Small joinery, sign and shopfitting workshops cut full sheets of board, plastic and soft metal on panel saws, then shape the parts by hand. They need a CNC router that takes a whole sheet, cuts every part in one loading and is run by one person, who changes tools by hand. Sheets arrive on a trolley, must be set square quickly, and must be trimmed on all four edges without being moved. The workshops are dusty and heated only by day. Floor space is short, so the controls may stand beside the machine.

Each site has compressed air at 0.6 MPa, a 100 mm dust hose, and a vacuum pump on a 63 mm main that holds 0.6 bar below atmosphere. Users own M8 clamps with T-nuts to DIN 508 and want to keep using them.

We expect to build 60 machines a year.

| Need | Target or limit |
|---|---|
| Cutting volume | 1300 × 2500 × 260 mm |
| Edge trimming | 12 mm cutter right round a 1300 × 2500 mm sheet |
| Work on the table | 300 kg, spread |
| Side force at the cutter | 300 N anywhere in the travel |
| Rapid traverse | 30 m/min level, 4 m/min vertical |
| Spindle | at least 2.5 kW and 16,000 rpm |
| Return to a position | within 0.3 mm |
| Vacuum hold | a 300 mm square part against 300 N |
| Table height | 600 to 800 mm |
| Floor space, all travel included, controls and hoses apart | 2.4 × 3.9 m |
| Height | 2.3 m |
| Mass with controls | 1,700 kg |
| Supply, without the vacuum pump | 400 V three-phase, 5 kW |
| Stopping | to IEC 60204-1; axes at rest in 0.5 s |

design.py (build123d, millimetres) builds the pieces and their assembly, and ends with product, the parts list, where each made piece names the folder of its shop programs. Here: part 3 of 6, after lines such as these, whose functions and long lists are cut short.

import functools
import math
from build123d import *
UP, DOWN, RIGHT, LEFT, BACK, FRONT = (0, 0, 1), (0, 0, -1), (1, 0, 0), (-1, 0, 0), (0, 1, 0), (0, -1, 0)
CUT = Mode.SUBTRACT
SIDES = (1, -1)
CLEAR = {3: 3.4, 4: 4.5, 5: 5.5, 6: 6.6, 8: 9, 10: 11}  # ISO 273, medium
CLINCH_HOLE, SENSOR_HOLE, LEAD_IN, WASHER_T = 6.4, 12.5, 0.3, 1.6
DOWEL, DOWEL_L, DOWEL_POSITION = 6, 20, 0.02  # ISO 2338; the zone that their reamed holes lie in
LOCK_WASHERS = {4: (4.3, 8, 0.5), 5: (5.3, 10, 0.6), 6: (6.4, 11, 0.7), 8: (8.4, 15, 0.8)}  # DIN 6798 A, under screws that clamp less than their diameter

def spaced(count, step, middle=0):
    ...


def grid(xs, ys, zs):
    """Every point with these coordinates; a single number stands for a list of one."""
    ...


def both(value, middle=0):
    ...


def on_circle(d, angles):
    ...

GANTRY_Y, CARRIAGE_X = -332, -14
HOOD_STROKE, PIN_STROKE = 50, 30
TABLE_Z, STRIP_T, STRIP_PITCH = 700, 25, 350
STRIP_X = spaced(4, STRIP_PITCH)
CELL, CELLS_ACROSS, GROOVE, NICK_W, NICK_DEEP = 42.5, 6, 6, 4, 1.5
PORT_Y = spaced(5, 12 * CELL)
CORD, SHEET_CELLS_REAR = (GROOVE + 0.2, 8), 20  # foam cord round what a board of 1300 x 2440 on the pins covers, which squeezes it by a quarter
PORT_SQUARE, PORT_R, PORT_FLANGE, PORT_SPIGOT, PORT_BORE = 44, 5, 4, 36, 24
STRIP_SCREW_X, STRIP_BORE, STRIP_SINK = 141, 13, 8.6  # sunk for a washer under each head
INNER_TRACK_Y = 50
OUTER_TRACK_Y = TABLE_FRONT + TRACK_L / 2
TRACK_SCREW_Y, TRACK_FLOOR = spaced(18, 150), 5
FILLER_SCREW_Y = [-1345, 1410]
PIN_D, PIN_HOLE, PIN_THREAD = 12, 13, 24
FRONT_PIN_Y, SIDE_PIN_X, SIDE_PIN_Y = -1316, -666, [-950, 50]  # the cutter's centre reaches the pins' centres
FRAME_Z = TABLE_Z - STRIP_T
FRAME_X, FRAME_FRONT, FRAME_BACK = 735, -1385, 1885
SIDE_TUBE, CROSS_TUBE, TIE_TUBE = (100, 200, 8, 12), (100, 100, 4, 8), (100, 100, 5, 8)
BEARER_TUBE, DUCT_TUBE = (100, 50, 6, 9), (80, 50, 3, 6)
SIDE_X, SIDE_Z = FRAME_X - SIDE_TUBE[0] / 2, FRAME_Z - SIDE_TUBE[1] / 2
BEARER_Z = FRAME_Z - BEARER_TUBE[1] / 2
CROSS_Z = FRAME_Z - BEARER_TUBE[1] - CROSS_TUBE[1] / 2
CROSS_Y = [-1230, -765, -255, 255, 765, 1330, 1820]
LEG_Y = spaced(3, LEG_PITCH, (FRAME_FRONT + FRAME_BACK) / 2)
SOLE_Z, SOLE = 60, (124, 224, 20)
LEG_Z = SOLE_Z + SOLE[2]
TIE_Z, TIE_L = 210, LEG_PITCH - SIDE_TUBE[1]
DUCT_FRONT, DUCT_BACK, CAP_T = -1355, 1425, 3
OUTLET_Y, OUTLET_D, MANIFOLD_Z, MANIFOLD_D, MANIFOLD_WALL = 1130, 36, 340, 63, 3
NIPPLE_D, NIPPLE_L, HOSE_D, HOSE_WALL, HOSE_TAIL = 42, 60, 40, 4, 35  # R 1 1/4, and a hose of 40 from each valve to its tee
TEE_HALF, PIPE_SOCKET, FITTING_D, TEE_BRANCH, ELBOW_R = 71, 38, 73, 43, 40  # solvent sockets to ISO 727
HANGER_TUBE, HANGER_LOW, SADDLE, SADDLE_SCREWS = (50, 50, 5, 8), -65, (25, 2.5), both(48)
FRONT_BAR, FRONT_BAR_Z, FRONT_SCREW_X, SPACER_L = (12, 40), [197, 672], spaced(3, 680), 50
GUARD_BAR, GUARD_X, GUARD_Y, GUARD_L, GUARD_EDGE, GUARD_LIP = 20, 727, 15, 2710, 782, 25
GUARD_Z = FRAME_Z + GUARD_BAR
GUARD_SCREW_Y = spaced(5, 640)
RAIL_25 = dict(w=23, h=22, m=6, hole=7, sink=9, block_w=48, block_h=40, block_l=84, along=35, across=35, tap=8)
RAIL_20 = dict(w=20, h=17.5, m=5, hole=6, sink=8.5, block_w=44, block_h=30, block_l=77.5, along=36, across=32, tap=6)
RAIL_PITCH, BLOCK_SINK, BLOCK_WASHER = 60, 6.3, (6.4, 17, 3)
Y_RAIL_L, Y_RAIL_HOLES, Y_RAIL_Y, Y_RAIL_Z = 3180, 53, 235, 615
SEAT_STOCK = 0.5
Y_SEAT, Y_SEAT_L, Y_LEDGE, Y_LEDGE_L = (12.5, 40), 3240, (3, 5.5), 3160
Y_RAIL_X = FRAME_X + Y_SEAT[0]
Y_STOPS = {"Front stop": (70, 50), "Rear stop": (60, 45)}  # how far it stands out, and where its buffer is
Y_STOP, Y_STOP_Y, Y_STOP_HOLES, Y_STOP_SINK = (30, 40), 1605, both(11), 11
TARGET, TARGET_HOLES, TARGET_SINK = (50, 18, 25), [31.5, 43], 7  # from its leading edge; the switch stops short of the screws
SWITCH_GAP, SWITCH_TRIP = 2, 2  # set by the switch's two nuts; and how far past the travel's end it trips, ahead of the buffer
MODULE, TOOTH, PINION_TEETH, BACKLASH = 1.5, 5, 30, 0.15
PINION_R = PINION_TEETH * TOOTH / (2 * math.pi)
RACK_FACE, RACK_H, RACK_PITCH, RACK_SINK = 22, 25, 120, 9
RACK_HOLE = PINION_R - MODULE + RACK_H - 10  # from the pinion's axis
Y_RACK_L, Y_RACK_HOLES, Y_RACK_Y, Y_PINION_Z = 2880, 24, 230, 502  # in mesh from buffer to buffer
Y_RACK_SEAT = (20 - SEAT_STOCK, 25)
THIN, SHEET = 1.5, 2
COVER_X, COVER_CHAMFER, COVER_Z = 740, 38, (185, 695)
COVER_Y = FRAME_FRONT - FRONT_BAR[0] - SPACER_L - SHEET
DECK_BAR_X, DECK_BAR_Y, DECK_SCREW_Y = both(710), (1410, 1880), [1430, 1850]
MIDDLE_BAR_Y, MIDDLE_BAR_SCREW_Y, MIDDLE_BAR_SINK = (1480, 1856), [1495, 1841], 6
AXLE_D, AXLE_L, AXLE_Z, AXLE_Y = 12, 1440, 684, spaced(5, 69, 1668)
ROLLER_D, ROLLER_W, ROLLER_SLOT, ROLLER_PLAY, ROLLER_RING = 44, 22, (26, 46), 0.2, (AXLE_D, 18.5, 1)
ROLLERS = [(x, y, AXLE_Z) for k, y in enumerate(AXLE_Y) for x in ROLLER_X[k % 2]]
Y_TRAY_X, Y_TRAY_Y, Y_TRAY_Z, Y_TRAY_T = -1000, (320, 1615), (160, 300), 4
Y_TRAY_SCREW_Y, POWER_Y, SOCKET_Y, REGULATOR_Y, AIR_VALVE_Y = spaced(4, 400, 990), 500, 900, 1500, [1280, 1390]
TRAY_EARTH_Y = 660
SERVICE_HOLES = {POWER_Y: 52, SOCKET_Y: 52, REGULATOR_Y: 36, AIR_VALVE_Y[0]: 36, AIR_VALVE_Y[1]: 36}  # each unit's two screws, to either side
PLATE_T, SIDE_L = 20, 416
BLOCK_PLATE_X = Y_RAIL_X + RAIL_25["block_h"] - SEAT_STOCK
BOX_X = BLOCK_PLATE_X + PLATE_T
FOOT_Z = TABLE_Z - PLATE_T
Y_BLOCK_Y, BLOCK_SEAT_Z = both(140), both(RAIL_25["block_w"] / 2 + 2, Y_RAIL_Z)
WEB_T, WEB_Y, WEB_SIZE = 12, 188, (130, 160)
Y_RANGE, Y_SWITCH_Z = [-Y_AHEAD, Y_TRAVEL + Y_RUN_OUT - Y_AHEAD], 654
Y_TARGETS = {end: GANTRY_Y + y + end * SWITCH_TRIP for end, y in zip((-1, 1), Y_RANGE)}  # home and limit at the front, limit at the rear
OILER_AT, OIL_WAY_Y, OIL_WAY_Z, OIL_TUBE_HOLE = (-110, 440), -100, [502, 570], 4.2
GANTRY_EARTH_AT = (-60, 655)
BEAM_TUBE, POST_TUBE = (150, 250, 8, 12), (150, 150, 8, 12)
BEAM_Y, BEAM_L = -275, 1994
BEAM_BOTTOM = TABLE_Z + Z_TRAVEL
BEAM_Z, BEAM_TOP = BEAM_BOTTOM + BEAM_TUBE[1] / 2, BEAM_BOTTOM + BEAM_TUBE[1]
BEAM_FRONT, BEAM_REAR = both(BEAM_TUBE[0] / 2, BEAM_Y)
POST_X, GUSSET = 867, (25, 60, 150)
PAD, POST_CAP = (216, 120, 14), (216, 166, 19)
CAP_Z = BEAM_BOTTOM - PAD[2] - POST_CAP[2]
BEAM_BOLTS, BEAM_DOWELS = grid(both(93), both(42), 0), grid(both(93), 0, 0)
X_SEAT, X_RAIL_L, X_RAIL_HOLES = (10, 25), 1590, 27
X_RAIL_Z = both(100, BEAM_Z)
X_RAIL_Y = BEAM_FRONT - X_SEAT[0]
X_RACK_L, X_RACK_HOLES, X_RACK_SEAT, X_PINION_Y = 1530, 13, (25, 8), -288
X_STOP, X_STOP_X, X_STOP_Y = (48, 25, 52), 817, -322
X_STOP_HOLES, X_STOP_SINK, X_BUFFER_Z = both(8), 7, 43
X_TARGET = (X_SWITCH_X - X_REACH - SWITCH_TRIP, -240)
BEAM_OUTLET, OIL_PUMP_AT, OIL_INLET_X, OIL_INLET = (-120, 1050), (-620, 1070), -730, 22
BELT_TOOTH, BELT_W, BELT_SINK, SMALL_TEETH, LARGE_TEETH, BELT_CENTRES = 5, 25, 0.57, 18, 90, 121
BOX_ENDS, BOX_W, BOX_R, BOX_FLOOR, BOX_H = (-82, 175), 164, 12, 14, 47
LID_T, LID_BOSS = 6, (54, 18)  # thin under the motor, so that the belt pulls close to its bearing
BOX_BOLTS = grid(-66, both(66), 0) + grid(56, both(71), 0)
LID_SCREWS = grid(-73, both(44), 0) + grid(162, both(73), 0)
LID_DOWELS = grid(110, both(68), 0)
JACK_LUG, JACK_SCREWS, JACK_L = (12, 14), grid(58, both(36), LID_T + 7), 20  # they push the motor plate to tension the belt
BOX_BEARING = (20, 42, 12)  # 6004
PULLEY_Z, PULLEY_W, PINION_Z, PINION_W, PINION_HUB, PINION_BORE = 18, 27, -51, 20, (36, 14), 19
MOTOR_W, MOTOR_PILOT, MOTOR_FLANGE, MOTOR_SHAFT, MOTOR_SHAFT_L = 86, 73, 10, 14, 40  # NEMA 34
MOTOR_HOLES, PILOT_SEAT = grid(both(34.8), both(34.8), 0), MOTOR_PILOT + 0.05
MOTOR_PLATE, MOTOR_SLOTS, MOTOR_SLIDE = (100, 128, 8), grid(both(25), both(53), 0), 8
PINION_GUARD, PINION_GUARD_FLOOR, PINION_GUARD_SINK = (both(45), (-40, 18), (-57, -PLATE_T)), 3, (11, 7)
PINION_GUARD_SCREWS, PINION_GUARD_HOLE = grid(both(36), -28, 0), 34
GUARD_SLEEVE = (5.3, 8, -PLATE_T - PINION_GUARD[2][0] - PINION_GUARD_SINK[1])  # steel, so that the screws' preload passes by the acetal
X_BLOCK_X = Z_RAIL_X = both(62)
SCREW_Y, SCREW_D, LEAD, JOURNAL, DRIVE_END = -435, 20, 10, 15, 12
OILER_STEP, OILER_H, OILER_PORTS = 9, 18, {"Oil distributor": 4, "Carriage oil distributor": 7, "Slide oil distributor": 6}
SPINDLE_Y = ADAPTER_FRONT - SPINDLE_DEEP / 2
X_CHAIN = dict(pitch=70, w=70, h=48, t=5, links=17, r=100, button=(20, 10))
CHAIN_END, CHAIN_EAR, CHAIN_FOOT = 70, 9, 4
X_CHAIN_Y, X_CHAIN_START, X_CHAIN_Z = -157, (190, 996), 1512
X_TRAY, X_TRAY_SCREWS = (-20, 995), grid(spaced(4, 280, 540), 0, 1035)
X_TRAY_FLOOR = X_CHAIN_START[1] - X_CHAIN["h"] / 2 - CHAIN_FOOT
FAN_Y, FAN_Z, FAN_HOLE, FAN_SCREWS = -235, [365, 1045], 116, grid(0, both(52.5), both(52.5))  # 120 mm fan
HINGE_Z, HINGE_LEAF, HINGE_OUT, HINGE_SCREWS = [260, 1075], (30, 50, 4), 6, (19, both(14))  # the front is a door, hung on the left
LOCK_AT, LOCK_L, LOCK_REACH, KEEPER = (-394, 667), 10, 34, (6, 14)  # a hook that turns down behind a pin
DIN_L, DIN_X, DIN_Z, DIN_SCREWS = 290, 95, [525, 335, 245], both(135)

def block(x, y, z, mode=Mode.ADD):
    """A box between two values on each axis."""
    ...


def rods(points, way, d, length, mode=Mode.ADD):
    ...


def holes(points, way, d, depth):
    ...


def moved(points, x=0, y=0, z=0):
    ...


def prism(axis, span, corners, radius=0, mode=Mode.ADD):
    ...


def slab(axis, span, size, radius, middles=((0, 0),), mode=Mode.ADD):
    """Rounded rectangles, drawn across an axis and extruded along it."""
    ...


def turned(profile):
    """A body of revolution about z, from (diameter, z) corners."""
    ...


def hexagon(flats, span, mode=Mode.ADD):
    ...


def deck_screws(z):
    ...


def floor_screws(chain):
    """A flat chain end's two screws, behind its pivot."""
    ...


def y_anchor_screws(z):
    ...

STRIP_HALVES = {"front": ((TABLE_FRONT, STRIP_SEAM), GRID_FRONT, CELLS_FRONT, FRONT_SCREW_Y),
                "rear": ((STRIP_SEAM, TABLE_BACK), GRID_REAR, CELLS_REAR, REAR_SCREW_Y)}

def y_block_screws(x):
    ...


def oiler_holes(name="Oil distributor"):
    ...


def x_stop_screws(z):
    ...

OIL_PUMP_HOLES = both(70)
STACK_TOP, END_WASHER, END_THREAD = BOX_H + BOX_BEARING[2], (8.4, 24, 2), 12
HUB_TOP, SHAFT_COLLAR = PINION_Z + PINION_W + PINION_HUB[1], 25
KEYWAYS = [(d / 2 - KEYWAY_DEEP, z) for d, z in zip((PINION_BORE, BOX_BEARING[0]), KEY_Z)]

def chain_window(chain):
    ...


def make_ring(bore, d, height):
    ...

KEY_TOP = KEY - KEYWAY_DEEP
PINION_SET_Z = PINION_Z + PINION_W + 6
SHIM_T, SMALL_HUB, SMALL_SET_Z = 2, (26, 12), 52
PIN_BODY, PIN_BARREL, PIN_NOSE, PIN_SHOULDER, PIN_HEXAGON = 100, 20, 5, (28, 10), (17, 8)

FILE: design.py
def make_pin_cylinder():
    """Screwed up into the tube's top wall by the hexagon at its foot, until its shoulder bears."""
    foot, neck = PIN_HEXAGON[1] - PIN_BODY, -PIN_NOSE - PIN_SHOULDER[1]
    with BuildPart() as body:
        turned([(0, foot), (PIN_BARREL, foot), (PIN_BARREL, neck), (PIN_SHOULDER[0], neck), (PIN_SHOULDER[0], -PIN_NOSE), (PIN_THREAD, -PIN_NOSE), (PIN_THREAD, 0),
                (PIN_D + 0.06, 0), (PIN_D + 0.06, -75), (0, -75)])
        hexagon(PIN_HEXAGON[0], (-PIN_BODY, foot))
    return body.part


def make_sheet_pin():
    with BuildPart() as pin:
        turned([(0, -75), (PIN_D, -75), (PIN_D, STRIP_T - 1.5), (PIN_D - 2, STRIP_T - 0.5), (0, STRIP_T - 0.5)])
    return pin.part


def make_nipple():
    return make_ring(OUTLET_D, NIPPLE_D, NIPPLE_L)


NIPPLE_Z = FRAME_Z - DUCT_TUBE[1] - NIPPLE_L


VALVE_DROP, CLIP = 85, (9, 0.7)  # to the root of its hose tail; the band's width and thickness
HOSE_Z = (MANIFOLD_Z + TEE_BRANCH + 2, NIPPLE_Z - VALVE_DROP - 2)


def make_zone_valve():
    low = -VALVE_DROP - HOSE_TAIL
    with BuildPart() as valve:
        turned([(0, low), (HOSE_D - 2, low), (HOSE_D, low + 3), (HOSE_D, -VALVE_DROP), (56, -VALVE_DROP), (56, -75), (74, -65), (74, -15), (56, -5), (56, 18), (0, 18)])
        rods([(0, 0, -40)], BACK, 44, 95)  # solenoid
        holes([(0, 0, 0)], UP, NIPPLE_D, 18)
        holes([(0, 0, 0)], DOWN, 32, -low)
    return valve.part


def make_zone_hose():
    return make_ring(HOSE_D - 0.4, HOSE_D + 2 * HOSE_WALL, HOSE_Z[1] - HOSE_Z[0])


def make_hose_clip():
    (width, t), bore = CLIP, HOSE_D + 2 * HOSE_WALL - 0.4
    with BuildPart() as clip:
        rods([(0, 0, -width / 2)], UP, bore + 2 * t, width)
        rods([(-10, bore / 2 + 4, 0)], RIGHT, width, 20)  # worm housing
        holes([(0, 0, -width / 2)], UP, bore, width)
    return clip.part


def make_manifold_tee():
    top = TEE_BRANCH + HOSE_TAIL
    with BuildPart() as tee:
        rods([(-TEE_HALF, 0, 0)], RIGHT, FITTING_D, 2 * TEE_HALF)
        turned([(0, 0), (50, 0), (50, TEE_BRANCH), (HOSE_D, TEE_BRANCH), (HOSE_D, top - 3), (HOSE_D - 2, top), (0, top)])
        holes([(-TEE_HALF, 0, 0)], RIGHT, MANIFOLD_D - 2 * MANIFOLD_WALL, 2 * TEE_HALF)
        holes([(0, 0, 0)], UP, 32, top)
        for side in SIDES:
            holes([(side * TEE_HALF, 0, 0)], (-side, 0, 0), MANIFOLD_D + 0.1, PIPE_SOCKET)
    return tee.part


def make_manifold_cap():
    """A plug in the first tee's socket."""
    bore = MANIFOLD_D - 2 * MANIFOLD_WALL
    with BuildPart() as cap:
        turned([(0, -4), (FITTING_D, -4), (FITTING_D, 0), (MANIFOLD_D, 0), (MANIFOLD_D, PIPE_SOCKET), (bore, PIPE_SOCKET), (bore, 0), (0, 0)])
    return cap.part


def make_manifold_elbow():
    """From the last tee's socket, round to the rear."""
    bore = MANIFOLD_D - 2 * MANIFOLD_WALL
    with BuildPart() as elbow:
        with BuildSketch(Plane.YZ):
            Circle(FITTING_D / 2)
            Circle(bore / 2, mode=CUT)
        revolve(axis=Axis((0, ELBOW_R, 0), UP), revolution_arc=90)
        for point, way, outside, inside in (((0, 0, 0), LEFT, MANIFOLD_D, bore), ((ELBOW_R, ELBOW_R, 0), BACK, FITTING_D, MANIFOLD_D + 0.1)):
            rods([point], way, outside, PIPE_SOCKET)
            holes([point], way, inside, PIPE_SOCKET)
    return elbow.part


def make_pipe_saddle():
    """About the pipe's axis, with its ears toward -y."""
    (width, t), r = SADDLE, MANIFOLD_D / 2
    with BuildPart() as saddle:
        block(both(width / 2), (-r, t - r), both(SADDLE_SCREWS[1] + 10))
        for reach, mode in ((r + t, Mode.ADD), (r, CUT)):
            rods([(-width / 2, 0, 0)], RIGHT, 2 * reach, width, mode)
            block(both(width / 2), (-r, 0), both(reach), mode)
        block(both(width), (-2 * r, -r), both(2 * r), CUT)
        holes(grid(0, -r, SADDLE_SCREWS), BACK, CLEAR[6], t)
    return saddle.part


def make_cord(across_cells, along_cells):
    """A loop in the grooves, from the front left corner of a grid."""
    w, h = across_cells * CELL, along_cells * CELL
    with BuildPart() as cord:
        slab("z", (0, CORD[1]), (w + CORD[0], h + CORD[0]), CORD[0] / 2, [(w / 2, h / 2)])
        block((CORD[0] / 2, w - CORD[0] / 2), (CORD[0] / 2, h - CORD[0] / 2), (0, CORD[1]), CUT)
    return cord.part


LUG_T, LUG_L, LOCK_WASHER, STUD_FOOT = 1, 22, LOCK_WASHERS[5], 0.8


def make_earth_stud():
    with BuildPart() as stud:
        turned([(0, 0), (6.5, 0), (6.5, STUD_FOOT), (5, STUD_FOOT), (5, 10), (0, 10)])
    return stud.part


def make_earth_lug():
    with BuildPart() as lug:
        rods([(0, 0, 0)], UP, LOCK_WASHER[1], LUG_T)
        block((0, LUG_L), both(3), (0, LUG_T))
        block((LUG_L - 10, LUG_L), both(3), (0, 5))
        holes([(0, 0, 0)], UP, LOCK_WASHER[0], LUG_T)
    return lug.part


SWITCH_L = 62


def make_home_switch():
    with BuildPart() as switch:
        turned([(0, 0), (12, 0), (12, SWITCH_L - 6), (9, SWITCH_L - 6), (9, SWITCH_L), (0, SWITCH_L)])
    return switch.part


def make_oil_distributor(name):
    with BuildPart() as oiler:
        block(both(oiler_holes(name)[1] + 5), both(8), (0, OILER_H))
        rods(grid(spaced(OILER_PORTS[name], OILER_STEP), 0, OILER_H), UP, 7, 10)
        holes(grid(oiler_holes(name), 0, 0), UP, CLEAR[5], OILER_H)
    return oiler.part


EAR_T = 2


def make_wall_unit(size, ears, m, fins=0):
    """A boxed unit on two ears, standing on z = 0, with its terminals on the lid."""
    w, h, d = size
    with BuildPart() as unit:
        slab("z", (0, EAR_T), (w, 2 * ears + 16), 3)
        slab("z", (0, d - 10), (w, h), 3)
        block(both(w / 2 - 6), (6 - h / 2, 22 - h / 2), (d - 10, d))
        block(both(w / 4), (h / 8, h / 2 - 8), (d - 10, d - 6))
        for x in spaced(fins, w / (fins + 1)):
            block(both(2.5, x), both(h / 2), (EAR_T + 2, d / 3), CUT)
        holes(grid(0, both(ears), 0), UP, CLEAR[m], EAR_T)
    return unit.part


def make_oil_pump():
    with BuildPart() as pump:
        slab("z", (0, 2 * EAR_T), (OIL_PUMP_HOLES[1] * 2 + 20, 60), 4)
        slab("y", (-75, 15), (110, 80), 12, [(0, 2 * EAR_T + 40)])  # tank
        slab("y", (15, 65), (116, 86), 6, [(0, 43)])
        holes(grid(OIL_PUMP_HOLES, 0, 0), UP, CLEAR[6], 2 * EAR_T)
    return pump.part


MAGNET = (20, 5)


def make_tool_setter():
    with BuildPart() as setter:
        turned([(0, MAGNET[1]), (MAGNET[0] + 0.1, MAGNET[1]), (MAGNET[0] + 0.1, 0), (82, 0), (82, 10), (70, 16), (62, 30), (44, 38), (30, 38), (30, 44), (0, 44)])
    return setter.part


def make_panel_fitting(thread, d, height, bore=0, length=12):
    """A socket or gland: its shoulder lies on z = 0, its thread below."""
    with BuildPart() as fitting:
        turned([(bore, -length), (thread, -length), (thread, 0), (d, 0), (d, height / 3), (d - 3, height / 3), (d - 3, height), (bore, height)])
    return fitting.part


PLUG_D, PLUG_L = 64, 140


def make_mains_plug():
    """IEC 60309, 16 A, five poles; the cable enters at z = 0."""
    with BuildPart() as plug:
        turned([(0, 0), (34, 0), (38, 28), (PLUG_D - 6, 50), (PLUG_D, 95), (PLUG_D, 104), (56, 104), (56, PLUG_L), (52, PLUG_L), (52, 104), (0, 104)])
        rods(moved(on_circle(26.5, range(0, 360, 72)), z=104), UP, 5, 34)
    return plug.part


RING_T, PORT_L, AERIAL_STUD = 2, 24, 12  # the aerial's dome stands outside the wall, and only its stud passes through


def make_operator(head):
    """A 22 mm operator on its yellow ring; head is its (diameter, z) outline."""
    with BuildPart() as operator:
        turned([(0, -18), (22, -18), (22, RING_T), (30, RING_T), (30, 10), *head, (0, head[-1][1])])
    return operator.part


def make_stop_button():
    return make_operator([(18, 10), (18, 18), (38, 18), (38, 27), (28, 33)])


def make_start_button():
    return make_operator([(24, 10), (24, 14)])


def make_key_switch():
    with BuildPart() as switch:
        add(make_operator([(22, 10), (22, 15)]))
        block(both(1.2), both(11), (15, 42))
    return switch.part


def make_main_isolator():
    with BuildPart() as knob:
        add(make_operator([(44, 10), (44, 16)]))
        block(both(6), both(22), (16, 34))
        holes([(-6, 12, 25)], RIGHT, 8, 12)  # for a padlock
    return knob.part


def make_contact_block(size=(30, 40, 30)):
    with BuildPart() as contacts:
        rods([(0, 0, 0)], UP, 32, 18)
        block(both(size[0] / 2), both(size[1] / 2), (18, 18 + size[2]))
        holes([(0, 0, 0)], UP, 22, 18)
    return contacts.part


def make_data_socket(mouth):
    with BuildPart() as socket:
        add(make_panel_fitting(22, 28, 6, length=PORT_L))
        block(both(mouth[0] / 2), both(mouth[1] / 2), (-3, 6), CUT)
    return socket.part

def make_hinge_leaf(way):
    """The cabinet's leaf (way 1) has the outer knuckles and the pin, the door's (way -1) the middle one."""
    (reach, height, t), pin, middle = HINGE_LEAF, 6, 10
    with BuildPart() as leaf:
        for span in [(-height / 2, -middle), (middle, height / 2)] if way > 0 else [both(middle - 0.05)]:
            rods([(0, 0, span[0])], UP, 2 * HINGE_OUT - 1, span[1] - span[0])
            block((HINGE_OUT - t, HINGE_OUT), (0, way * HINGE_OUT), span)
        block((HINGE_OUT - t, HINGE_OUT), (way * HINGE_OUT, way * reach), both(height / 2))
        rods([(0, 0, -height / 2)], UP, pin + 0.06 * (way < 0), height, Mode.ADD if way > 0 else CUT)
        holes(grid(HINGE_OUT, way * HINGE_SCREWS[0], HINGE_SCREWS[1]), LEFT, CLEAR[5], t)
    return leaf.part


LOCK_BORE, LOCK_SQUARE, LOCK_CAM_Z, LOCK_THREAD = 14, 8, (-LOCK_L - 3.5, -LOCK_L - 0.5), 11


def make_lock_core():
    with BuildPart() as core:
        rods([(0, 0, LOCK_CAM_Z[1])], UP, LOCK_BORE - 0.06, 3 - LOCK_CAM_Z[1])
        block(both(LOCK_SQUARE / 2), both(LOCK_SQUARE / 2), LOCK_CAM_Z)
        block(both(1), both(LOCK_BORE), (0, 3), CUT)
        holes([(0, 0, LOCK_CAM_Z[0])], UP, 5, LOCK_THREAD)
    return core.part


def make_lock_cam():
    r, nose = KEEPER[0] / 2, LOCK_REACH + KEEPER[0] / 2
    with BuildPart() as cam:
        prism("z", LOCK_CAM_Z, [(-10, -10), (10, -10), (20, r), (nose, r), (nose, -2), (nose + 3, -8), (nose + 10, -8), (nose + 10, 12), (-10, 12)])
        block(both(LOCK_SQUARE / 2), both(LOCK_SQUARE / 2), LOCK_CAM_Z, CUT)
    return cam.part


LAMP_D, LAMP_Z, LENS_H, LENS_RING = 56, 165, 43, 6


def make_lamp_base():
    with BuildPart() as base:
        turned([(0, -14), (22, -14), (22, 0), (70, 0), (70, 8), (34, 22), (22, 22), (22, 110), (LAMP_D - 8, 110), (LAMP_D, 117), (LAMP_D, LAMP_Z), (0, LAMP_Z)])
        rods([(0, -20, 55)], BACK, 44, 40)  # its knuckle
    return base.part


def make_lamp_cap():
    with BuildPart() as cap:
        turned([(0, 0), (LAMP_D, 0), (LAMP_D, 7), (LAMP_D - 6, 10), (0, 10)])
    return cap.part


FAN_W, FAN_T, FILTER_T = 120, 38, 10
FAN_HOLES = [(y, z, 0) for _, y, z in FAN_SCREWS]


def make_fan():
    with BuildPart() as fan:
        slab("z", (0, FAN_T), (FAN_W, FAN_W), 5)
        holes([(0, 0, 0)], UP, FAN_HOLE - 2, FAN_T)
        rods([(0, 0, 0)], UP, 50, FAN_T)
        with Locations((0, 0, FAN_T / 2)), PolarLocations(40, 5):
            Box(38, 30, 2, rotation=(40, 0, 0))
        holes(FAN_HOLES, UP, 4, 14)
    return fan.part


def make_fan_filter():
    with BuildPart() as grille:
        slab("z", (0, FILTER_T), (FAN_W + 10, FAN_W + 10), 6)
        slab("z", (0, FILTER_T), (88, 7), 2, [(0, y) for y in spaced(9, 11)], CUT)
        holes(FAN_HOLES, UP, CLEAR[4], FILTER_T)
    return grille.part


def make_din_rail():
    """IEC 60715, 35 x 7.5."""
    half = [(13.5, 0), (13.5, 6.5), (17.5, 6.5), (17.5, 7.5), (12.5, 7.5), (12.5, 1)]
    with BuildPart() as rail:
        prism("x", both(DIN_L / 2), half + [(-y, z) for y, z in half[::-1]])
        holes(grid(DIN_SCREWS, 0, 0), UP, CLEAR[4], 1)
    return rail.part


def make_din_unit(size):
    w, h, d = size
    with BuildPart() as unit:
        block(both(w / 2), both(h / 2), (4, 0.7 * d))
        block(both(w / 2), both(h / 4), (0.7 * d, d))
        block(both(w), both(16), (4, 6.5), CUT)
        block(both(w), both(17.5), (6.5, 7.5), CUT)
    return unit.part


# Chain links lie along x from their rear pivot; z points to the inside of the bend

def link_plates(chain, pivot, reach, inner):
    """One end's side plates, round about the pivot: the inner pair carries the bosses, the outer pair their holes."""
    w, h, t = chain["w"] / 2, chain["h"], chain["t"]
    for side in SIDES:
        span = sorted(side * y for y in ((w - 2 * t, w - t - 0.15) if inner else (w - t, w)))
        rods([(pivot, span[0], 0)], BACK, h, span[1] - span[0])
        block((pivot, reach), span, both(h / 2))
        rods([(pivot, side * w, 0)], (0, -side, 0), h / 3 + 0.15 * (not inner), 2 * t, Mode.ADD if inner else CUT)
        if inner and "button" in chain:
            holes([(pivot, side * w, 0)], (0, -side, 0), chain["button"][1], 2 * t)


def link_middle(chain, span, bars):
    w, h, t = chain["w"] / 2, chain["h"] / 2, chain["t"]
    block(span, both(w), both(h))
    block(span, both(w - 2 * t), both(h - 3 if bars else h), CUT)


def make_link(chain):
    pitch, clear = chain["pitch"], chain["h"] / 2 + 0.3
    with BuildPart() as link:
        link_middle(chain, (clear, pitch - clear), True)
        link_plates(chain, 0, clear, False)
        link_plates(chain, pitch, pitch - clear, True)
    return link.part


def make_chain_end(chain, way, ears=None):
    """The fixed end (way -1) or the moving end (way 1): on a foot, or on a flange with its ears along y or z."""
    w, h, clear = chain["w"] / 2, chain["h"] / 2, way * (chain["h"] / 2 + 0.3)
    with BuildPart() as end:
        link_middle(chain, (clear, way * CHAIN_END), bool(ears))
        if ears:
            span, reach = (way * CHAIN_END, way * (CHAIN_END - CHAIN_FOOT)), (w if ears == "y" else h) + CHAIN_EAR
            block(span, both(reach + 7 if ears == "y" else w), both(h if ears == "y" else reach + 7))
            block(span, *(both(v / 2) for v in chain_window(chain)), CUT)
            holes([(span[0], v, 0) if ears == "y" else (span[0], 0, v) for v in both(reach)], (-way, 0, 0), CLEAR[5], CHAIN_FOOT)
        else:
            block((clear, way * CHAIN_END), both(w), (-h - CHAIN_FOOT, -h))
            holes([(-way * u, v, -h) for u, v in floor_screws(chain)], DOWN, CLEAR[5], CHAIN_FOOT)
        link_plates(chain, 0, clear, way < 0)
    return end.part


def make_chain_button(chain):
    (d, stem), length = chain["button"], 2 * chain["t"] - 2
    with BuildPart() as button:
        turned([(0, -length), (stem, -length), (stem, 0), (d / 1.3, 0), (d / 1.3, 0.2), (d, 0.2), (d, 1.5), (0, 1.5)])
    return button.part


# Where every copy lies, on which body, and in which order it goes on

places, bodies, joins, joints, couples, loops, drives, cables = {}, {"base": []}, [], [], [], [], [], []
order, oilers, lugs = [], {}, {}
benches = [order]
HERE, HALF_TURN, FLIP = Location(), Rot(0, 0, 180), Rot(0, 180, 0)


def at(point, z=UP, x=None):
    return Plane(point, x_dir=x, z_dir=z).location


def world(frame, point):
    return [round(v, 3) for v in (frame * Pos(point)).position]


def aimed(frame, way):
    return [round(v, 6) for v in (frame * Pos(way)).position - frame.position]


def place(name, body, *where):
    """Adds copies of a piece to a body, and gives their names."""
    copies = []
    for location in where:
        places.setdefault(name, []).append(location)
        copies.append(f"{name}-{len(places[name])}")
    bodies.setdefault(body, []).extend(copies)
    return copies


def step(copies, way=None, travel=None, frame=HERE, **how):
    if way:
        how = {"from": aimed(frame, way), "travel": travel, **how}
    benches[-1].append({"put": copies, **how})
    return copies


def put(name, body, where, way=None, travel=None, frame=HERE):
    """Places copies in a frame, and puts them on in one step, from that way."""
    where = where if isinstance(where, list) else [where]
    return step(place(name, body, *[frame * w for w in where]), way, travel, frame)


def screw(name, body, points, way, frame=HERE):
    """Screws whose heads bear at the points, driven along the way."""
    out = tuple(-v for v in way)
    return put(name, body, [at(p, out) for p in points], out, int(name.rpartition("x")[2]) + 1, frame)


def locked_screw(name, body, points, way, frame=HERE):
    """Screws on toothed washers, which bear at the points."""
    m, out = int(name.rpartition("M")[2].partition("x")[0]), tuple(-v for v in way)
    put("Lock washer" if m == 5 else f"Lock washer M{m}", body, [at(p, out) for p in points], out, 2, frame)
    return screw(name, body, moved(points, *(v * LOCK_WASHERS[m][2] for v in out)), way, frame)


def join(kind, these, those):
    joins.extend([a, b, kind] for a in these for b in those)


def bench():
    benches.append([])


def fit(name, way, travel, frame=HERE, **how):
    """Closes what was built on the bench, and puts it on."""
    steps = benches.pop()
    benches[-1].append({"group": name, "steps": steps})
    step([f"@{name}"], way, travel, frame, **how)


def joint(name, kind, on, moves, point, axis, span=None, **more):
    joints.append({"name": name, "type": kind, "on": on, "moves": moves, "at": list(point), "axis": list(axis), **({"range": span} if span else {}), **more})


def clinch(body, points, way, sheet, frame=HERE):
    join("press", put("Clinch nut", body, [at(p, way) for p in points], way, 3, frame), sheet)


def dowel_pair(body, points, way, piece, frame):
    join("press", put("Dowel 6x20", body, [at(p, way) for p in points], way, DOWEL_L, frame), piece)


def bearing(name, fixed, turning, where, way, travel, frame):
    return step(place(f"{name} outer ring", fixed, frame * where) + place(f"{name} inner ring", turning, frame * where), way, travel, frame)


def guide(name, rail, count, bolt, fixed, moving, frame, blocks_at):
    """A rail, its screws, and its blocks, which slide on from the end."""
    put(f"{name} rail", fixed, HERE, UP, 60, frame)
    screw(bolt, fixed, grid(spaced(count, RAIL_PITCH), 0, rail["h"] - rail["sink"]), DOWN, frame)
    for u in blocks_at:
        put(f"{name} block", moving, Pos(u, 0, 0), RIGHT, count * RAIL_PITCH / 2 - u + rail["block_l"], frame)


def home_switch(body, frame, reach):
    """The frame lies on the plate's outer face; the switch's face is reach below it."""
    put("Home switch", body, Pos(0, 0, -reach), UP, reach + 1, frame)
    put("Thin nut M12", body, HERE, UP, SWITCH_L - reach + 1, frame)
    put("Thin nut M12", body, at((0, 0, -PLATE_T), DOWN), DOWN, reach - PLATE_T + 1, frame)


def home_target(body, frame):
    """The frame lies under its leading edge, with x pointing out of the travel."""
    put("Home target", body, HERE, UP, 30, frame)
    screw("Screw M5x25", body, grid(TARGET_HOLES, 0, TARGET[2] - TARGET_SINK), DOWN, frame)


def oil_distributor(axis, body, frame, name="Oil distributor"):
    put(name, body, HERE, UP, 20, frame)
    screw("Screw M5x25", body, grid(oiler_holes(name), 0, OILER_H), DOWN, frame)
    oilers[axis] = [(body, frame * Pos(x, 0, OILER_H + 10)) for x in spaced(OILER_PORTS[name], OILER_STEP)]


def pinion_guard(body, mount):
    put("Pinion guard", body, HERE, DOWN, 10, mount)
    seats = moved(PINION_GUARD_SCREWS, z=PINION_GUARD[2][0] + PINION_GUARD_SINK[1])
    put("Guard sleeve", body, [Pos(p) for p in seats], DOWN, GUARD_SLEEVE[2] + PINION_GUARD_SINK[1] + 1, mount)
    locked_screw("Screw M5x40", body, seats, UP, mount)


def operator(name, body, frame):
    put("Yellow ring", body, HERE, UP, 10, frame)
    put(name, body, HERE, UP, 25, frame)
    put("Contact block", body, at((0, 0, -SHEET), DOWN), DOWN, 50, frame)


def earth_lug(name, body, frame):
    put("Earth lug", body, HERE, UP, 12, frame)
    put("Lock washer", body, Pos(0, 0, LUG_T), UP, 12, frame)
    lugs[name] = (body, world(frame, (LUG_L, 0, 3)), aimed(frame, LEFT))


def earth_point(name, body, frame, metal, sheet=0):
    """A stud on bare metal: pressed into a sheet of that thickness, or welded on."""
    if sheet:
        join("press", put("Clinch stud", body, Pos(0, 0, -sheet), DOWN, 14, frame), metal)
    else:
        join("weld", put("Earth stud", body, HERE, UP, 5, frame), metal)
        frame = frame * Pos(0, 0, STUD_FOOT)
    earth_lug(name, body, frame)
    put("Nut M5", body, Pos(0, 0, LUG_T + LOCK_WASHER[2]), UP, 12, frame)


def side_frame(side, y=0):
    return Pos(0, y, 0) * (HERE if side > 0 else HALF_TURN)


def weld_base():
    members = {side: put(f"Side member {name}", "base", Pos(side * SIDE_X, 0, SIDE_Z), UP, 300) for side, name in ((1, "right"), (-1, "left"))}
    cross = put("Cross member", "base", [Pos(0, y, CROSS_Z) for y in CROSS_Y], UP, 200)
    join("weld", cross, members[1] + members[-1])
    legs = {}
    for side in SIDES:
        legs[side] = put("Leg", "base", [Pos(side * SIDE_X, y, LEG_Z) * side_frame(side) for y in LEG_Y], (side, 0, 0), 120)
        join("weld", legs[side], members[side])
        for k in (0, 1):
            name = "Service tie" if (side, k) == (-1, 1) else "Side tie"
            join("weld", put(name, "base", Pos(side * SIDE_X, (LEG_Y[k] + LEG_Y[k + 1]) / 2, TIE_Z), (side, 0, 0), 120), legs[side][k:k + 2])
    for k, y in enumerate(LEG_Y):
        join("weld", put("Cross member", "base", Pos(0, y, TIE_Z), DOWN, 210), [legs[1][k], legs[-1][k]])
        for side in SIDES:
            join("weld", put("Sole plate", "base", Pos(side * SIDE_X, y, SOLE_Z), DOWN, 20), [legs[side][k]])
    for x in both(STRIP_PITCH):
        carrier = put("Bearer", "base", Pos(x, 0, BEARER_Z), UP, 60)
        join("weld", carrier, cross[:-1])
        join("weld", put("Pipe hanger", "base", Pos(x, OUTLET_Y - (MANIFOLD_D + HANGER_TUBE[1]) / 2, MANIFOLD_Z), DOWN, 20), carrier)
    join("weld", put("Middle bearer", "base", Pos(0, 0, BEARER_Z), UP, 60), cross)
    for k, x in enumerate(STRIP_X):
        bench()
        duct = put("Vacuum duct", "base", Pos(x, 0, BEARER_Z))
        join("weld", put("Duct cap", "base", Pos(x, DUCT_FRONT - CAP_T / 2, BEARER_Z), FRONT, 10) + put("Duct cap", "base", Pos(x, DUCT_BACK + CAP_T / 2, BEARER_Z), BACK, 10), duct)
        join("weld", put("Weld nipple", "base", Pos(x, OUTLET_Y, NIPPLE_Z), DOWN, 10), duct)
        fit(f"duct {k + 1}", UP, 120)
        join("weld", duct, cross[:-1])
    low, high = put("Front bar", "base", [Pos(0, FRAME_FRONT, z) for z in FRONT_BAR_Z], FRONT, 20)
    join("weld", [low], [legs[1][0], legs[-1][0]])
    join("weld", [high], members[1] + members[-1])
    for side in SIDES:
        out = (side, 0, 0)
        seat = Pos(side * FRAME_X, Y_RAIL_Y, Y_RAIL_Z) * side_frame(side)
        bar = put("Y rail seat", "base", seat, out, 30)
        join("weld", bar, members[side])
        join("weld", put("Y rail ledge", "base", seat * Pos(Y_SEAT[0] + SEAT_STOCK, 0, -RAIL_25["w"] / 2), out, 10), bar)
        join("weld", put("Y rack seat", "base", Pos(side * FRAME_X, Y_RACK_Y, Y_PINION_Z + RACK_HOLE) * side_frame(side), out, 30), members[side])
        join("weld", put("Guard bar", "base", Pos(side * GUARD_X, GUARD_Y, FRAME_Z), UP, 30), members[side])
    earth_point("frame", "base", at((-FRAME_X, LEG_Y[1], TIE_Z), LEFT, BACK), legs[-1][1:2])
    bench()
    put("Levelling foot", "base", [Pos(p) for p in grid(both(SIDE_X), LEG_Y, 0)])
    put("Nut M20", "base", [Pos(p) for p in grid(both(SIDE_X), LEG_Y, SOLE_Z - 18)], UP, 80)
    fit("feet", DOWN, 60)


def fit_manifold():
    valves = put("Zone valve", "base", [Pos(x, OUTLET_Y, NIPPLE_Z) for x in STRIP_X], DOWN, 20)
    axis, travel = Pos(0, OUTLET_Y, MANIFOLD_Z), PIPE_SOCKET + 2
    bench()
    last = put("Manifold cap", "base", at((STRIP_X[0] - TEE_HALF, 0, 0), RIGHT), frame=axis)
    for x, valve in zip(STRIP_X, valves):
        tee = put("Manifold tee", "base", Pos(x, 0, 0), RIGHT, travel, axis)
        join("glue", tee, last)  # solvent cement
        # The elbow takes the vacuum pump's hose
        name, along = ("Manifold", STRIP_PITCH / 2) if x < STRIP_X[-1] else ("Manifold elbow", TEE_HALF)
        last = put(name, "base", Pos(x + along, 0, 0), RIGHT, travel, axis)
        join("glue", last, tee)
        hose = put("Zone hose", "base", Pos(x, OUTLET_Y, HOSE_Z[0]), UP, HOSE_TAIL + 1)
        join("press", hose, tee + [valve])
        for z in (HOSE_Z[0] + HOSE_TAIL / 2, HOSE_Z[1] - HOSE_TAIL / 2):
            join("clamp", put("Hose clip", "base", Pos(x, OUTLET_Y, z), UP, HOSE_Z[1] - z + CLIP[0]), hose)
    fit("manifold", None, None, path=[[0, 0, -HOSE_TAIL - 1], [0, 20, 0], [2 * FRAME_X, 0, 0]])
    put("Pipe saddle", "base", [Pos(x, 0, 0) for x in both(STRIP_PITCH)], BACK, MANIFOLD_D + 5, axis)
    locked_screw("Screw M6x12", "base", grid(both(STRIP_PITCH), SADDLE[1] - MANIFOLD_D / 2, SADDLE_SCREWS), FRONT, axis)


def fit_base():
    for side in SIDES:
        out, along = (side, 0, 0), (0, side, 0)
        guide("Y", RAIL_25, Y_RAIL_HOLES, "Screw M6x25", "base", "gantry", at((side * Y_RAIL_X, Y_RAIL_Y, Y_RAIL_Z), out, along), sorted(side * (GANTRY_Y + y - Y_RAIL_Y) for y in Y_BLOCK_Y))
        rack = at((side * (FRAME_X + Y_RACK_SEAT[0]), Y_RACK_Y, Y_PINION_Z + RACK_HOLE), out, along)
        put("Y rack", "base", HERE, UP, 40, rack)  # lengths butted with a gauge rack, drawn as one
        screw("Screw M6x20", "base", grid(spaced(Y_RACK_HOLES, RACK_PITCH), 0, RACK_FACE - RACK_SINK), DOWN, rack)
        for end, (name, (length, buffer_x)) in zip((-1, 1), Y_STOPS.items()):
            stop = Pos(side * Y_RAIL_X, Y_RAIL_Y + end * Y_STOP_Y, Y_RAIL_Z) * side_frame(side)
            put(name, "base", HERE, RIGHT, 30, stop)
            screw(f"Screw M8x{length}", "base", grid(length - Y_STOP_SINK, 0, Y_STOP_HOLES), LEFT, stop)
            inward = (0, -end * side, 0)
            put("Buffer", "base", at((buffer_x, inward[1] * Y_STOP[0] / 2, 0), inward), inward, 8, stop)
            home_target("base", at((side * FRAME_X, Y_TARGETS[end], Y_SWITCH_Z), out, (0, end, 0)))
        put("Rail guard", "base", Pos(side * GUARD_X, GUARD_Y, GUARD_Z) * side_frame(side), UP, 40)
        locked_screw("Button screw M5x10", "base", grid(side * GUARD_X, [GUARD_Y + y for y in GUARD_SCREW_Y], GUARD_Z + SHEET), DOWN)
    for k, point in enumerate(PINS):
        pair = step(place("Pin cylinder", "base", Pos(point)) + place("Sheet pin", f"pin {k + 1}", Pos(point)), DOWN, SIDE_TUBE[1] + STRIP_T + 5)
        joint(f"pin {k + 1}", "slide", "base", f"pin {k + 1}", point, UP, [0, PIN_STROKE])
        # 0.6 MPa on a bore of 16, less the return spring
        drives.append({"joint": f"pin {k + 1}", "by": pair, "rated": 95, "peak": 110, "speed": 100})
    join("snap", put("Air grommet", "base", [at(p, DOWN) for p in grid(SIDE_PIN_X, SIDE_PIN_Y, FRAME_Z - SIDE_TUBE[1])], DOWN, 14), ["Side member left-1"])
    fit_manifold()
    bench()
    tray = put("Y chain tray", "base", HERE)
    clinch("base", y_anchor_screws(Y_TRAY_Z[1] - Y_TRAY_T), DOWN, tray)
    earth_point("tray", "base", at((-FRAME_X - Y_TRAY_T, TRAY_EARTH_Y, TIE_Z), LEFT, FRONT), tray, Y_TRAY_T)
    fit("Y tray", LEFT, 30)
    locked_screw("Button screw M5x10", "base", grid(-FRAME_X - Y_TRAY_T, Y_TRAY_SCREW_Y, TIE_Z), RIGHT)
    for name, y in [("Power socket", POWER_Y), ("Base socket", SOCKET_Y), ("Air regulator", REGULATOR_Y)] + [("Air valve", y) for y in AIR_VALVE_Y]:
        frame = at((-FRAME_X - Y_TRAY_T, y, TIE_Z), LEFT, UP)
        put(name, "base", HERE, UP, 20, frame)
        screw("Button screw M5x12", "base", grid(0, both(SERVICE_HOLES[y]), EAR_T), DOWN, frame)


PINS = grid(spaced(3, STRIP_PITCH), FRONT_PIN_Y, FRAME_Z - BEARER_TUBE[2] + PIN_NOSE) + grid(SIDE_PIN_X, SIDE_PIN_Y, FRAME_Z - SIDE_TUBE[2] + PIN_NOSE)


def table_screws(xs, ys):
    put("Washer M6", "base", [Pos(p) for p in grid(xs, ys, TABLE_Z - STRIP_SINK)], UP, 12)
    screw("Screw M6x25", "base", grid(xs, ys, TABLE_Z - STRIP_SINK + WASHER_T), DOWN)


def lay_table():
    for x in spaced(5, STRIP_PITCH):
        y = OUTER_TRACK_Y if abs(x) > STRIP_PITCH else INNER_TRACK_Y
        put("T-slot track", "base", Pos(x, y, TABLE_Z), UP, 40)
        screw("Screw M5x12", "base", grid(x, [y + v for v in TRACK_SCREW_Y], FRAME_Z + TRACK_FLOOR), DOWN)
    for name in ("Front filler", "Rear filler"):
        put(name, "base", [Pos(x, 0, TABLE_Z) for x in spaced(3, STRIP_PITCH)], UP, 40)
    table_screws(spaced(3, STRIP_PITCH), FILLER_SCREW_Y)
    for k, x in enumerate(STRIP_X):
        narrow = x == STRIP_X[-1]
        rear = "Corner strip right" if narrow else "Rear strip" if k else "Corner strip left"
        for half, name in (("front", "Front strip" if k else "Pin strip"), ("rear", rear)):
            span, start, _, screw_y = STRIP_HALVES[half]
            port_y = [y for y in PORT_Y if span[0] < y < span[1]]
            bench()
            length = put(name, "base", Pos(x, 0, TABLE_Z))
            join("glue", put("Vacuum port", "base", [Pos(x, y, TABLE_Z - GROOVE - PORT_FLANGE) for y in port_y], UP, 35), length)  # set in sealant
            put("Port seal", "base", [Pos(x, y, FRAME_Z) for y in port_y], DOWN, 5)  # changed from below, with the strip lifted
            fit(f"{half} strip {k + 1}", UP, 40)
            table_screws(both(STRIP_SCREW_X, x), screw_y)
            cord = f"Narrow {half} cord" if narrow else f"{half.title()} cord"
            join("press", put(cord, "base", Pos(x - CELLS_ACROSS * CELL / 2, start, TABLE_Z - GROOVE), UP, 10), length)
    bench()
    put("Middle axle bar", "base", Pos(0, 0, FRAME_Z))
    axles = put("Roller axle", "base", [Pos(0, y, AXLE_Z) for y in AXLE_Y], RIGHT, AXLE_L)
    for x in sorted({p[0] for p in ROLLERS}, key=abs):
        column = {f"roller {k + 1}": p for k, p in enumerate(ROLLERS) if p[0] == x}
        out, travel, gap = (math.copysign(1, x), 0, 0), AXLE_L / 2 - abs(x) + ROLLER_W, ROLLER_W / 2 + ROLLER_PLAY
        inner = put("Roller ring", "base", [at(p, out) * Pos(0, 0, -gap - ROLLER_RING[2]) for p in column.values()], out, travel)
        step([place("Roller", body, at(p, RIGHT))[0] for body, p in column.items()], out, travel)
        outer = put("Roller ring", "base", [at(p, out) * Pos(0, 0, gap) for p in column.values()], out, travel)
        for (body, p), rings in zip(column.items(), zip(inner, outer)):
            join("clamp", rings, [axles[AXLE_Y.index(p[1])]])
            joint(body, "hinge", "base", body, p, RIGHT, holds_by="load")  # the sheet turns it
    for side in SIDES:
        put("Axle bar", "base", Pos(side * DECK_BAR_X[-1], 0, FRAME_Z), (side, 0, 0), 50)
    put("Set screw M4x4", "base", [Pos(p) for p in grid(DECK_BAR_X, AXLE_Y, AXLE_Z + AXLE_D / 2 + 4)], UP, 6)
    fit("rollers", UP, 50)
    screw("Screw M5x20", "base", grid(0, MIDDLE_BAR_SCREW_Y, GUARD_Z - MIDDLE_BAR_SINK), DOWN)
    put("Deck", "base", HERE, UP, 260)
    screw("Button screw M5x30", "base", deck_screws(GUARD_Z + SHEET), DOWN)
    put("Cover spacer", "base", [at(p, FRONT) for p in grid(FRONT_SCREW_X, FRAME_FRONT - FRONT_BAR[0], FRONT_BAR_Z)], FRONT, 12)
    bench()
    cover = put("Front cover", "base", HERE)
    join("weld", put("Front cover top", "base", Pos(0, 0, COVER_Z[1]), UP, 10), cover)
    fit("front cover", FRONT, 100)
    locked_screw("Button screw M5x10", "base", grid(FRONT_SCREW_X, COVER_Y, FRONT_BAR_Z), BACK)


def belt_box(name, body, mount, axis, rack, along_rack, way, box_turn=0):
    """mount: on the mounting face, the rack toward +y; along_rack: the pinion's place on it; way: 1 if the axis runs along the mount's x."""
    shaft, rotor = f"{name} pinion", f"{name} motor"
    frame, phased = mount * Rot(0, 0, box_turn), mount * Rot(0, 0, math.degrees(along_rack / PINION_R))
    motor_axis, lid_top = frame * Pos(BELT_CENTRES, 0, 0), BOX_H + LID_T
    face = Pos(0, 0, lid_top + MOTOR_PLATE[2])
    bench()
    box = put("Belt box", body, HERE, frame=frame)
    lower = bearing("Box bearing", body, shaft, Pos(0, 0, BOX_FLOOR - BOX_BEARING[2]), UP, 50, frame)
    join("press", lower[:1], box)
    journal = put("Pinion shaft", shaft, HERE, UP, 110, phased)
    put("Pinion spacer", shaft, Pos(0, 0, HUB_TOP), DOWN, 55, frame)
    for floor, z in KEYWAYS:
        put("Key 6x20", shaft, Pos(floor, 0, z), RIGHT, 10, phased)
    large = put("Large pulley", shaft, HERE, UP, 45, phased)
    put("Shim", shaft, Pos(0, 0, BOX_H - SHIM_T), UP, 20, frame)  # picked to take up the end play
    join("press", lower[1:], journal)
    dowel_pair(body, moved(LID_DOWELS, z=lid_top - DOWEL_L), UP, box, frame)
    belt = put("Belt", body, HERE, UP, 45, frame)
    bench()
    lid = put("Belt box lid", body, Pos(0, 0, BOX_H), frame=frame)
    join("press", bearing("Box bearing", body, shaft, Pos(0, 0, BOX_H), DOWN, 20, frame)[:1], lid)
    fit(f"{name} lid", UP, 20, frame)
    put("Large washer M8", shaft, Pos(0, 0, STACK_TOP), UP, 10, frame)
    locked_screw("Screw M8x12", shaft, [(0, 0, STACK_TOP + END_WASHER[2])], DOWN, frame)
    screw("Screw M6x16", body, moved(LID_SCREWS, z=lid_top), DOWN, frame)
    bench()
    motor = step(place("Axis motor", body, motor_axis * face) + place("Axis rotor", rotor, motor_axis * face))
    small = put("Small pulley", rotor, HERE, DOWN, 45, motor_axis)
    put("Set screw M4x6", rotor, at((-SMALL_HUB[0] / 2, 0, SMALL_SET_Z), LEFT), LEFT, 8, motor_axis)
    put("Motor plate", body, Pos(0, 0, lid_top), DOWN, 50, motor_axis)
    screw("Screw M6x16", body, moved(MOTOR_HOLES, z=MOTOR_FLANGE), DOWN, motor_axis * face)
    fit(f"{name} motor", None, None, path=[aimed(frame, (-MOTOR_SLIDE / 2, 0, 0)), aimed(frame, (0, 0, 50))])
    put("Set screw M4x20", body, [at((BELT_CENTRES - MOTOR_PLATE[0] / 2 - JACK_L, y, BOX_H + z), LEFT) for _, y, z in JACK_SCREWS], LEFT, JACK_L, frame)
    put("Washer M6", body, [Pos(p) for p in MOTOR_SLOTS], UP, 10, motor_axis * face)
    screw("Screw M6x25", body, moved(MOTOR_SLOTS, z=WASHER_T), DOWN, motor_axis * face)
    pinion = put("Pinion", shaft, HERE, DOWN, 40, phased)
    put("Large washer M8", shaft, at((0, 0, PINION_Z), DOWN), DOWN, 10, frame)
    locked_screw("Button screw M8x12", shaft, [(0, 0, PINION_Z - END_WASHER[2])], UP, frame)
    put("Set screw M6x6", shaft, at((PINION_BORE / 2 + KEY_TOP + 6, 0, PINION_SET_Z), RIGHT), RIGHT, 8, phased)
    fit(f"{name} belt box", None, None, path=[aimed(mount, (0, -4, 0)), aimed(mount, (0, 0, 80))])
    put("Washer M8", body, [Pos(p) for p in moved(BOX_BOLTS, z=BOX_H)], UP, 20, frame)
    screw("Screw M8x65", body, moved(BOX_BOLTS, z=BOX_H + WASHER_T), DOWN, frame)
    joint(shaft, "hinge", body, shaft, world(frame, (0, 0, BOX_H / 2)), aimed(frame, UP))
    joint(rotor, "hinge", body, rotor, world(motor_axis * face, (0, 0, 40)), aimed(frame, UP))
    couples.append({"follows": shaft, "drive": axis, "ratio": way * 360 / (PINION_TEETH * TOOTH), "between": pinion + [rack]})
    couples.append({"follows": rotor, "drive": shaft, "between": small + large, "belt": belt[0]})
    # 2.5 N m at 1170 rpm and 8.5 N m at rest, through 5:1 at 92%, on the pinion's radius
    drives.append({"joint": axis, "by": motor, "rated": 480, "peak": 1600, "speed": 583})
    return motor_axis * face

def build_gantry():
    posts, caps, motors = {}, {}, {}
    for side, name in ((1, "right"), (-1, "left")):
        frame, mirror_x = side_frame(side, GANTRY_Y), HERE if side > 0 else FLIP
        mount = frame * at((BOX_X, 0, Y_PINION_Z), RIGHT, BACK)
        bench()
        plate = put("Block plate", "gantry", Pos(BLOCK_PLATE_X, 0, 0), frame=frame)
        foot = put("Foot plate", "gantry", Pos(0, GANTRY_Y, FOOT_Z + PLATE_T / 2) * mirror_x, UP, 20)
        join("weld", foot, plate)
        join("weld", put("Web", "gantry", [Pos(BOX_X, y, FOOT_Z) for y in both(WEB_Y)], DOWN, 20, frame), foot + plate)
        posts[side] = Pos(side * POST_X, BEAM_Y, 0)
        post = put("Post", "gantry", Pos(0, 0, TABLE_Z), UP, 20, posts[side])
        join("weld", post, foot)
        for turn in (HERE, HALF_TURN):
            join("weld", put("Gusset", "gantry", Pos(0, -POST_TUBE[1] / 2, TABLE_Z), FRONT, 20, posts[side] * turn), post + foot)
        caps[side] = put("Post cap", "gantry", Pos(0, 0, CAP_Z), UP, 20, posts[side])
        join("weld", caps[side], post)
        if side < 0:
            earth_point("gantry", "gantry", frame * at((BOX_X, *GANTRY_EARTH_AT), RIGHT, DOWN), plate)
        home_switch("gantry", frame * at((BOX_X, 0, Y_SWITCH_Z), RIGHT), BOX_X - FRAME_X - TARGET[2] - SWITCH_GAP)
        pinion_guard("gantry", mount)
        fit(f"{name} upright", RIGHT, 100, frame)
        put("Thick washer M6", "gantry", [at(p, RIGHT) for p in y_block_screws(BOX_X)], RIGHT, 10, frame)
        screw("Screw M6x30", "gantry", y_block_screws(BOX_X + BLOCK_WASHER[2]), LEFT, frame)
        motors[name] = belt_box(f"y {name}", "gantry", mount, "y", f"Y rack-{1 if side > 0 else 2}", side * (GANTRY_Y - Y_RACK_Y), side)
        oil_distributor(side, "gantry", frame * at((BOX_X, *OILER_AT), RIGHT, UP))
    bench()
    beam = put("Beam", "gantry", Pos(0, BEAM_Y, BEAM_Z))
    for side in SIDES:
        join("weld", put("Beam cap", "gantry", Pos(side * (BEAM_L + CAP_T) / 2, BEAM_Y, BEAM_Z), (side, 0, 0), 10), beam)
        join("weld", put("Beam pad", "gantry", Pos(0, 0, BEAM_BOTTOM - PAD[2]), DOWN, 20, posts[side]), beam)
    join("weld", put("X rail seat", "gantry", [Pos(0, BEAM_FRONT, z) for z in X_RAIL_Z], FRONT, 20), beam)
    join("weld", put("X rack seat", "gantry", Pos(0, X_PINION_Y - RACK_HOLE, BEAM_TOP), UP, 20), beam)
    for name, point in (("Cable grommet", (BEAM_OUTLET[0], BEAM_REAR, BEAM_OUTLET[1])), ("Oil grommet", (OIL_INLET_X, BEAM_REAR, OIL_PUMP_AT[1]))):
        join("snap", put(name, "gantry", at(point, BACK), BACK, 14), beam)
    fit("beam", UP, 50)
    for side in SIDES:
        screw("Screw M10x30", "gantry", moved(BEAM_BOLTS, z=CAP_Z), UP, posts[side])
    for side in SIDES:  # the bolts' play takes up the width; once the beam is square, cap and pad are reamed together from below
        dowels = place("Dowel 8x30", "gantry", *[posts[side] * Pos(p) for p in moved(BEAM_DOWELS, z=CAP_Z)])
        join("press", step(dowels, path=[[0, 0, -45], [0, -200, 0]]), caps[side])
    for z in X_RAIL_Z:
        guide("X", RAIL_20, X_RAIL_HOLES, "Screw M5x16", "gantry", "carriage", at((0, X_RAIL_Y, z), FRONT, RIGHT), [CARRIAGE_X + x for x in X_BLOCK_X])
    rack = at((0, X_PINION_Y - RACK_HOLE, BEAM_TOP + X_RACK_SEAT[1]), UP, LEFT)
    put("X rack", "gantry", HERE, UP, 30, rack)
    screw("Screw M6x20", "gantry", grid(spaced(X_RACK_HOLES, RACK_PITCH), 0, RACK_FACE - RACK_SINK), DOWN, rack)
    for side in SIDES:
        stop = Pos(side * X_STOP_X, X_STOP_Y, BEAM_TOP) * side_frame(side)
        put("X stop", "gantry", HERE, UP, 20, stop)
        put("X buffer", "gantry", at((-X_STOP[0] / 2, 0, X_BUFFER_Z), LEFT), LEFT, 8, stop)
    screw("Screw M6x55", "gantry", x_stop_screws(BEAM_TOP + X_STOP[2] - X_STOP_SINK), DOWN)
    home_target("gantry", Pos(*X_TARGET, BEAM_TOP) * HALF_TURN)
    pump = at((OIL_PUMP_AT[0], BEAM_REAR, OIL_PUMP_AT[1]), BACK, LEFT)
    put("Oil pump", "gantry", HERE, UP, 20, pump)
    locked_screw("Screw M6x12", "gantry", grid(OIL_PUMP_HOLES, 0, 2 * EAR_T), DOWN, pump)
    bench()
    tray = put("X chain tray", "gantry", HERE)
    clinch("gantry", [(X_CHAIN_START[0] + u, X_CHAIN_Y + v, X_TRAY_FLOOR - SHEET) for u, v in floor_screws(X_CHAIN)], DOWN, tray)
    fit("X tray", BACK, 30)
    locked_screw("Button screw M6x10", "gantry", moved(X_TRAY_SCREWS, 0, BEAM_REAR + SHEET), FRONT)
    joint("y", "slide", "base", "gantry", (0, GANTRY_Y, Y_RAIL_Z), BACK, Y_RANGE)
    return motors


HEAD = Pos(CARRIAGE_X, 0, 0)
SCREW_AXIS, SPINDLE_AXIS = HEAD * Pos(0, SCREW_Y, 0), HEAD * Pos(0, SPINDLE_Y, 0)
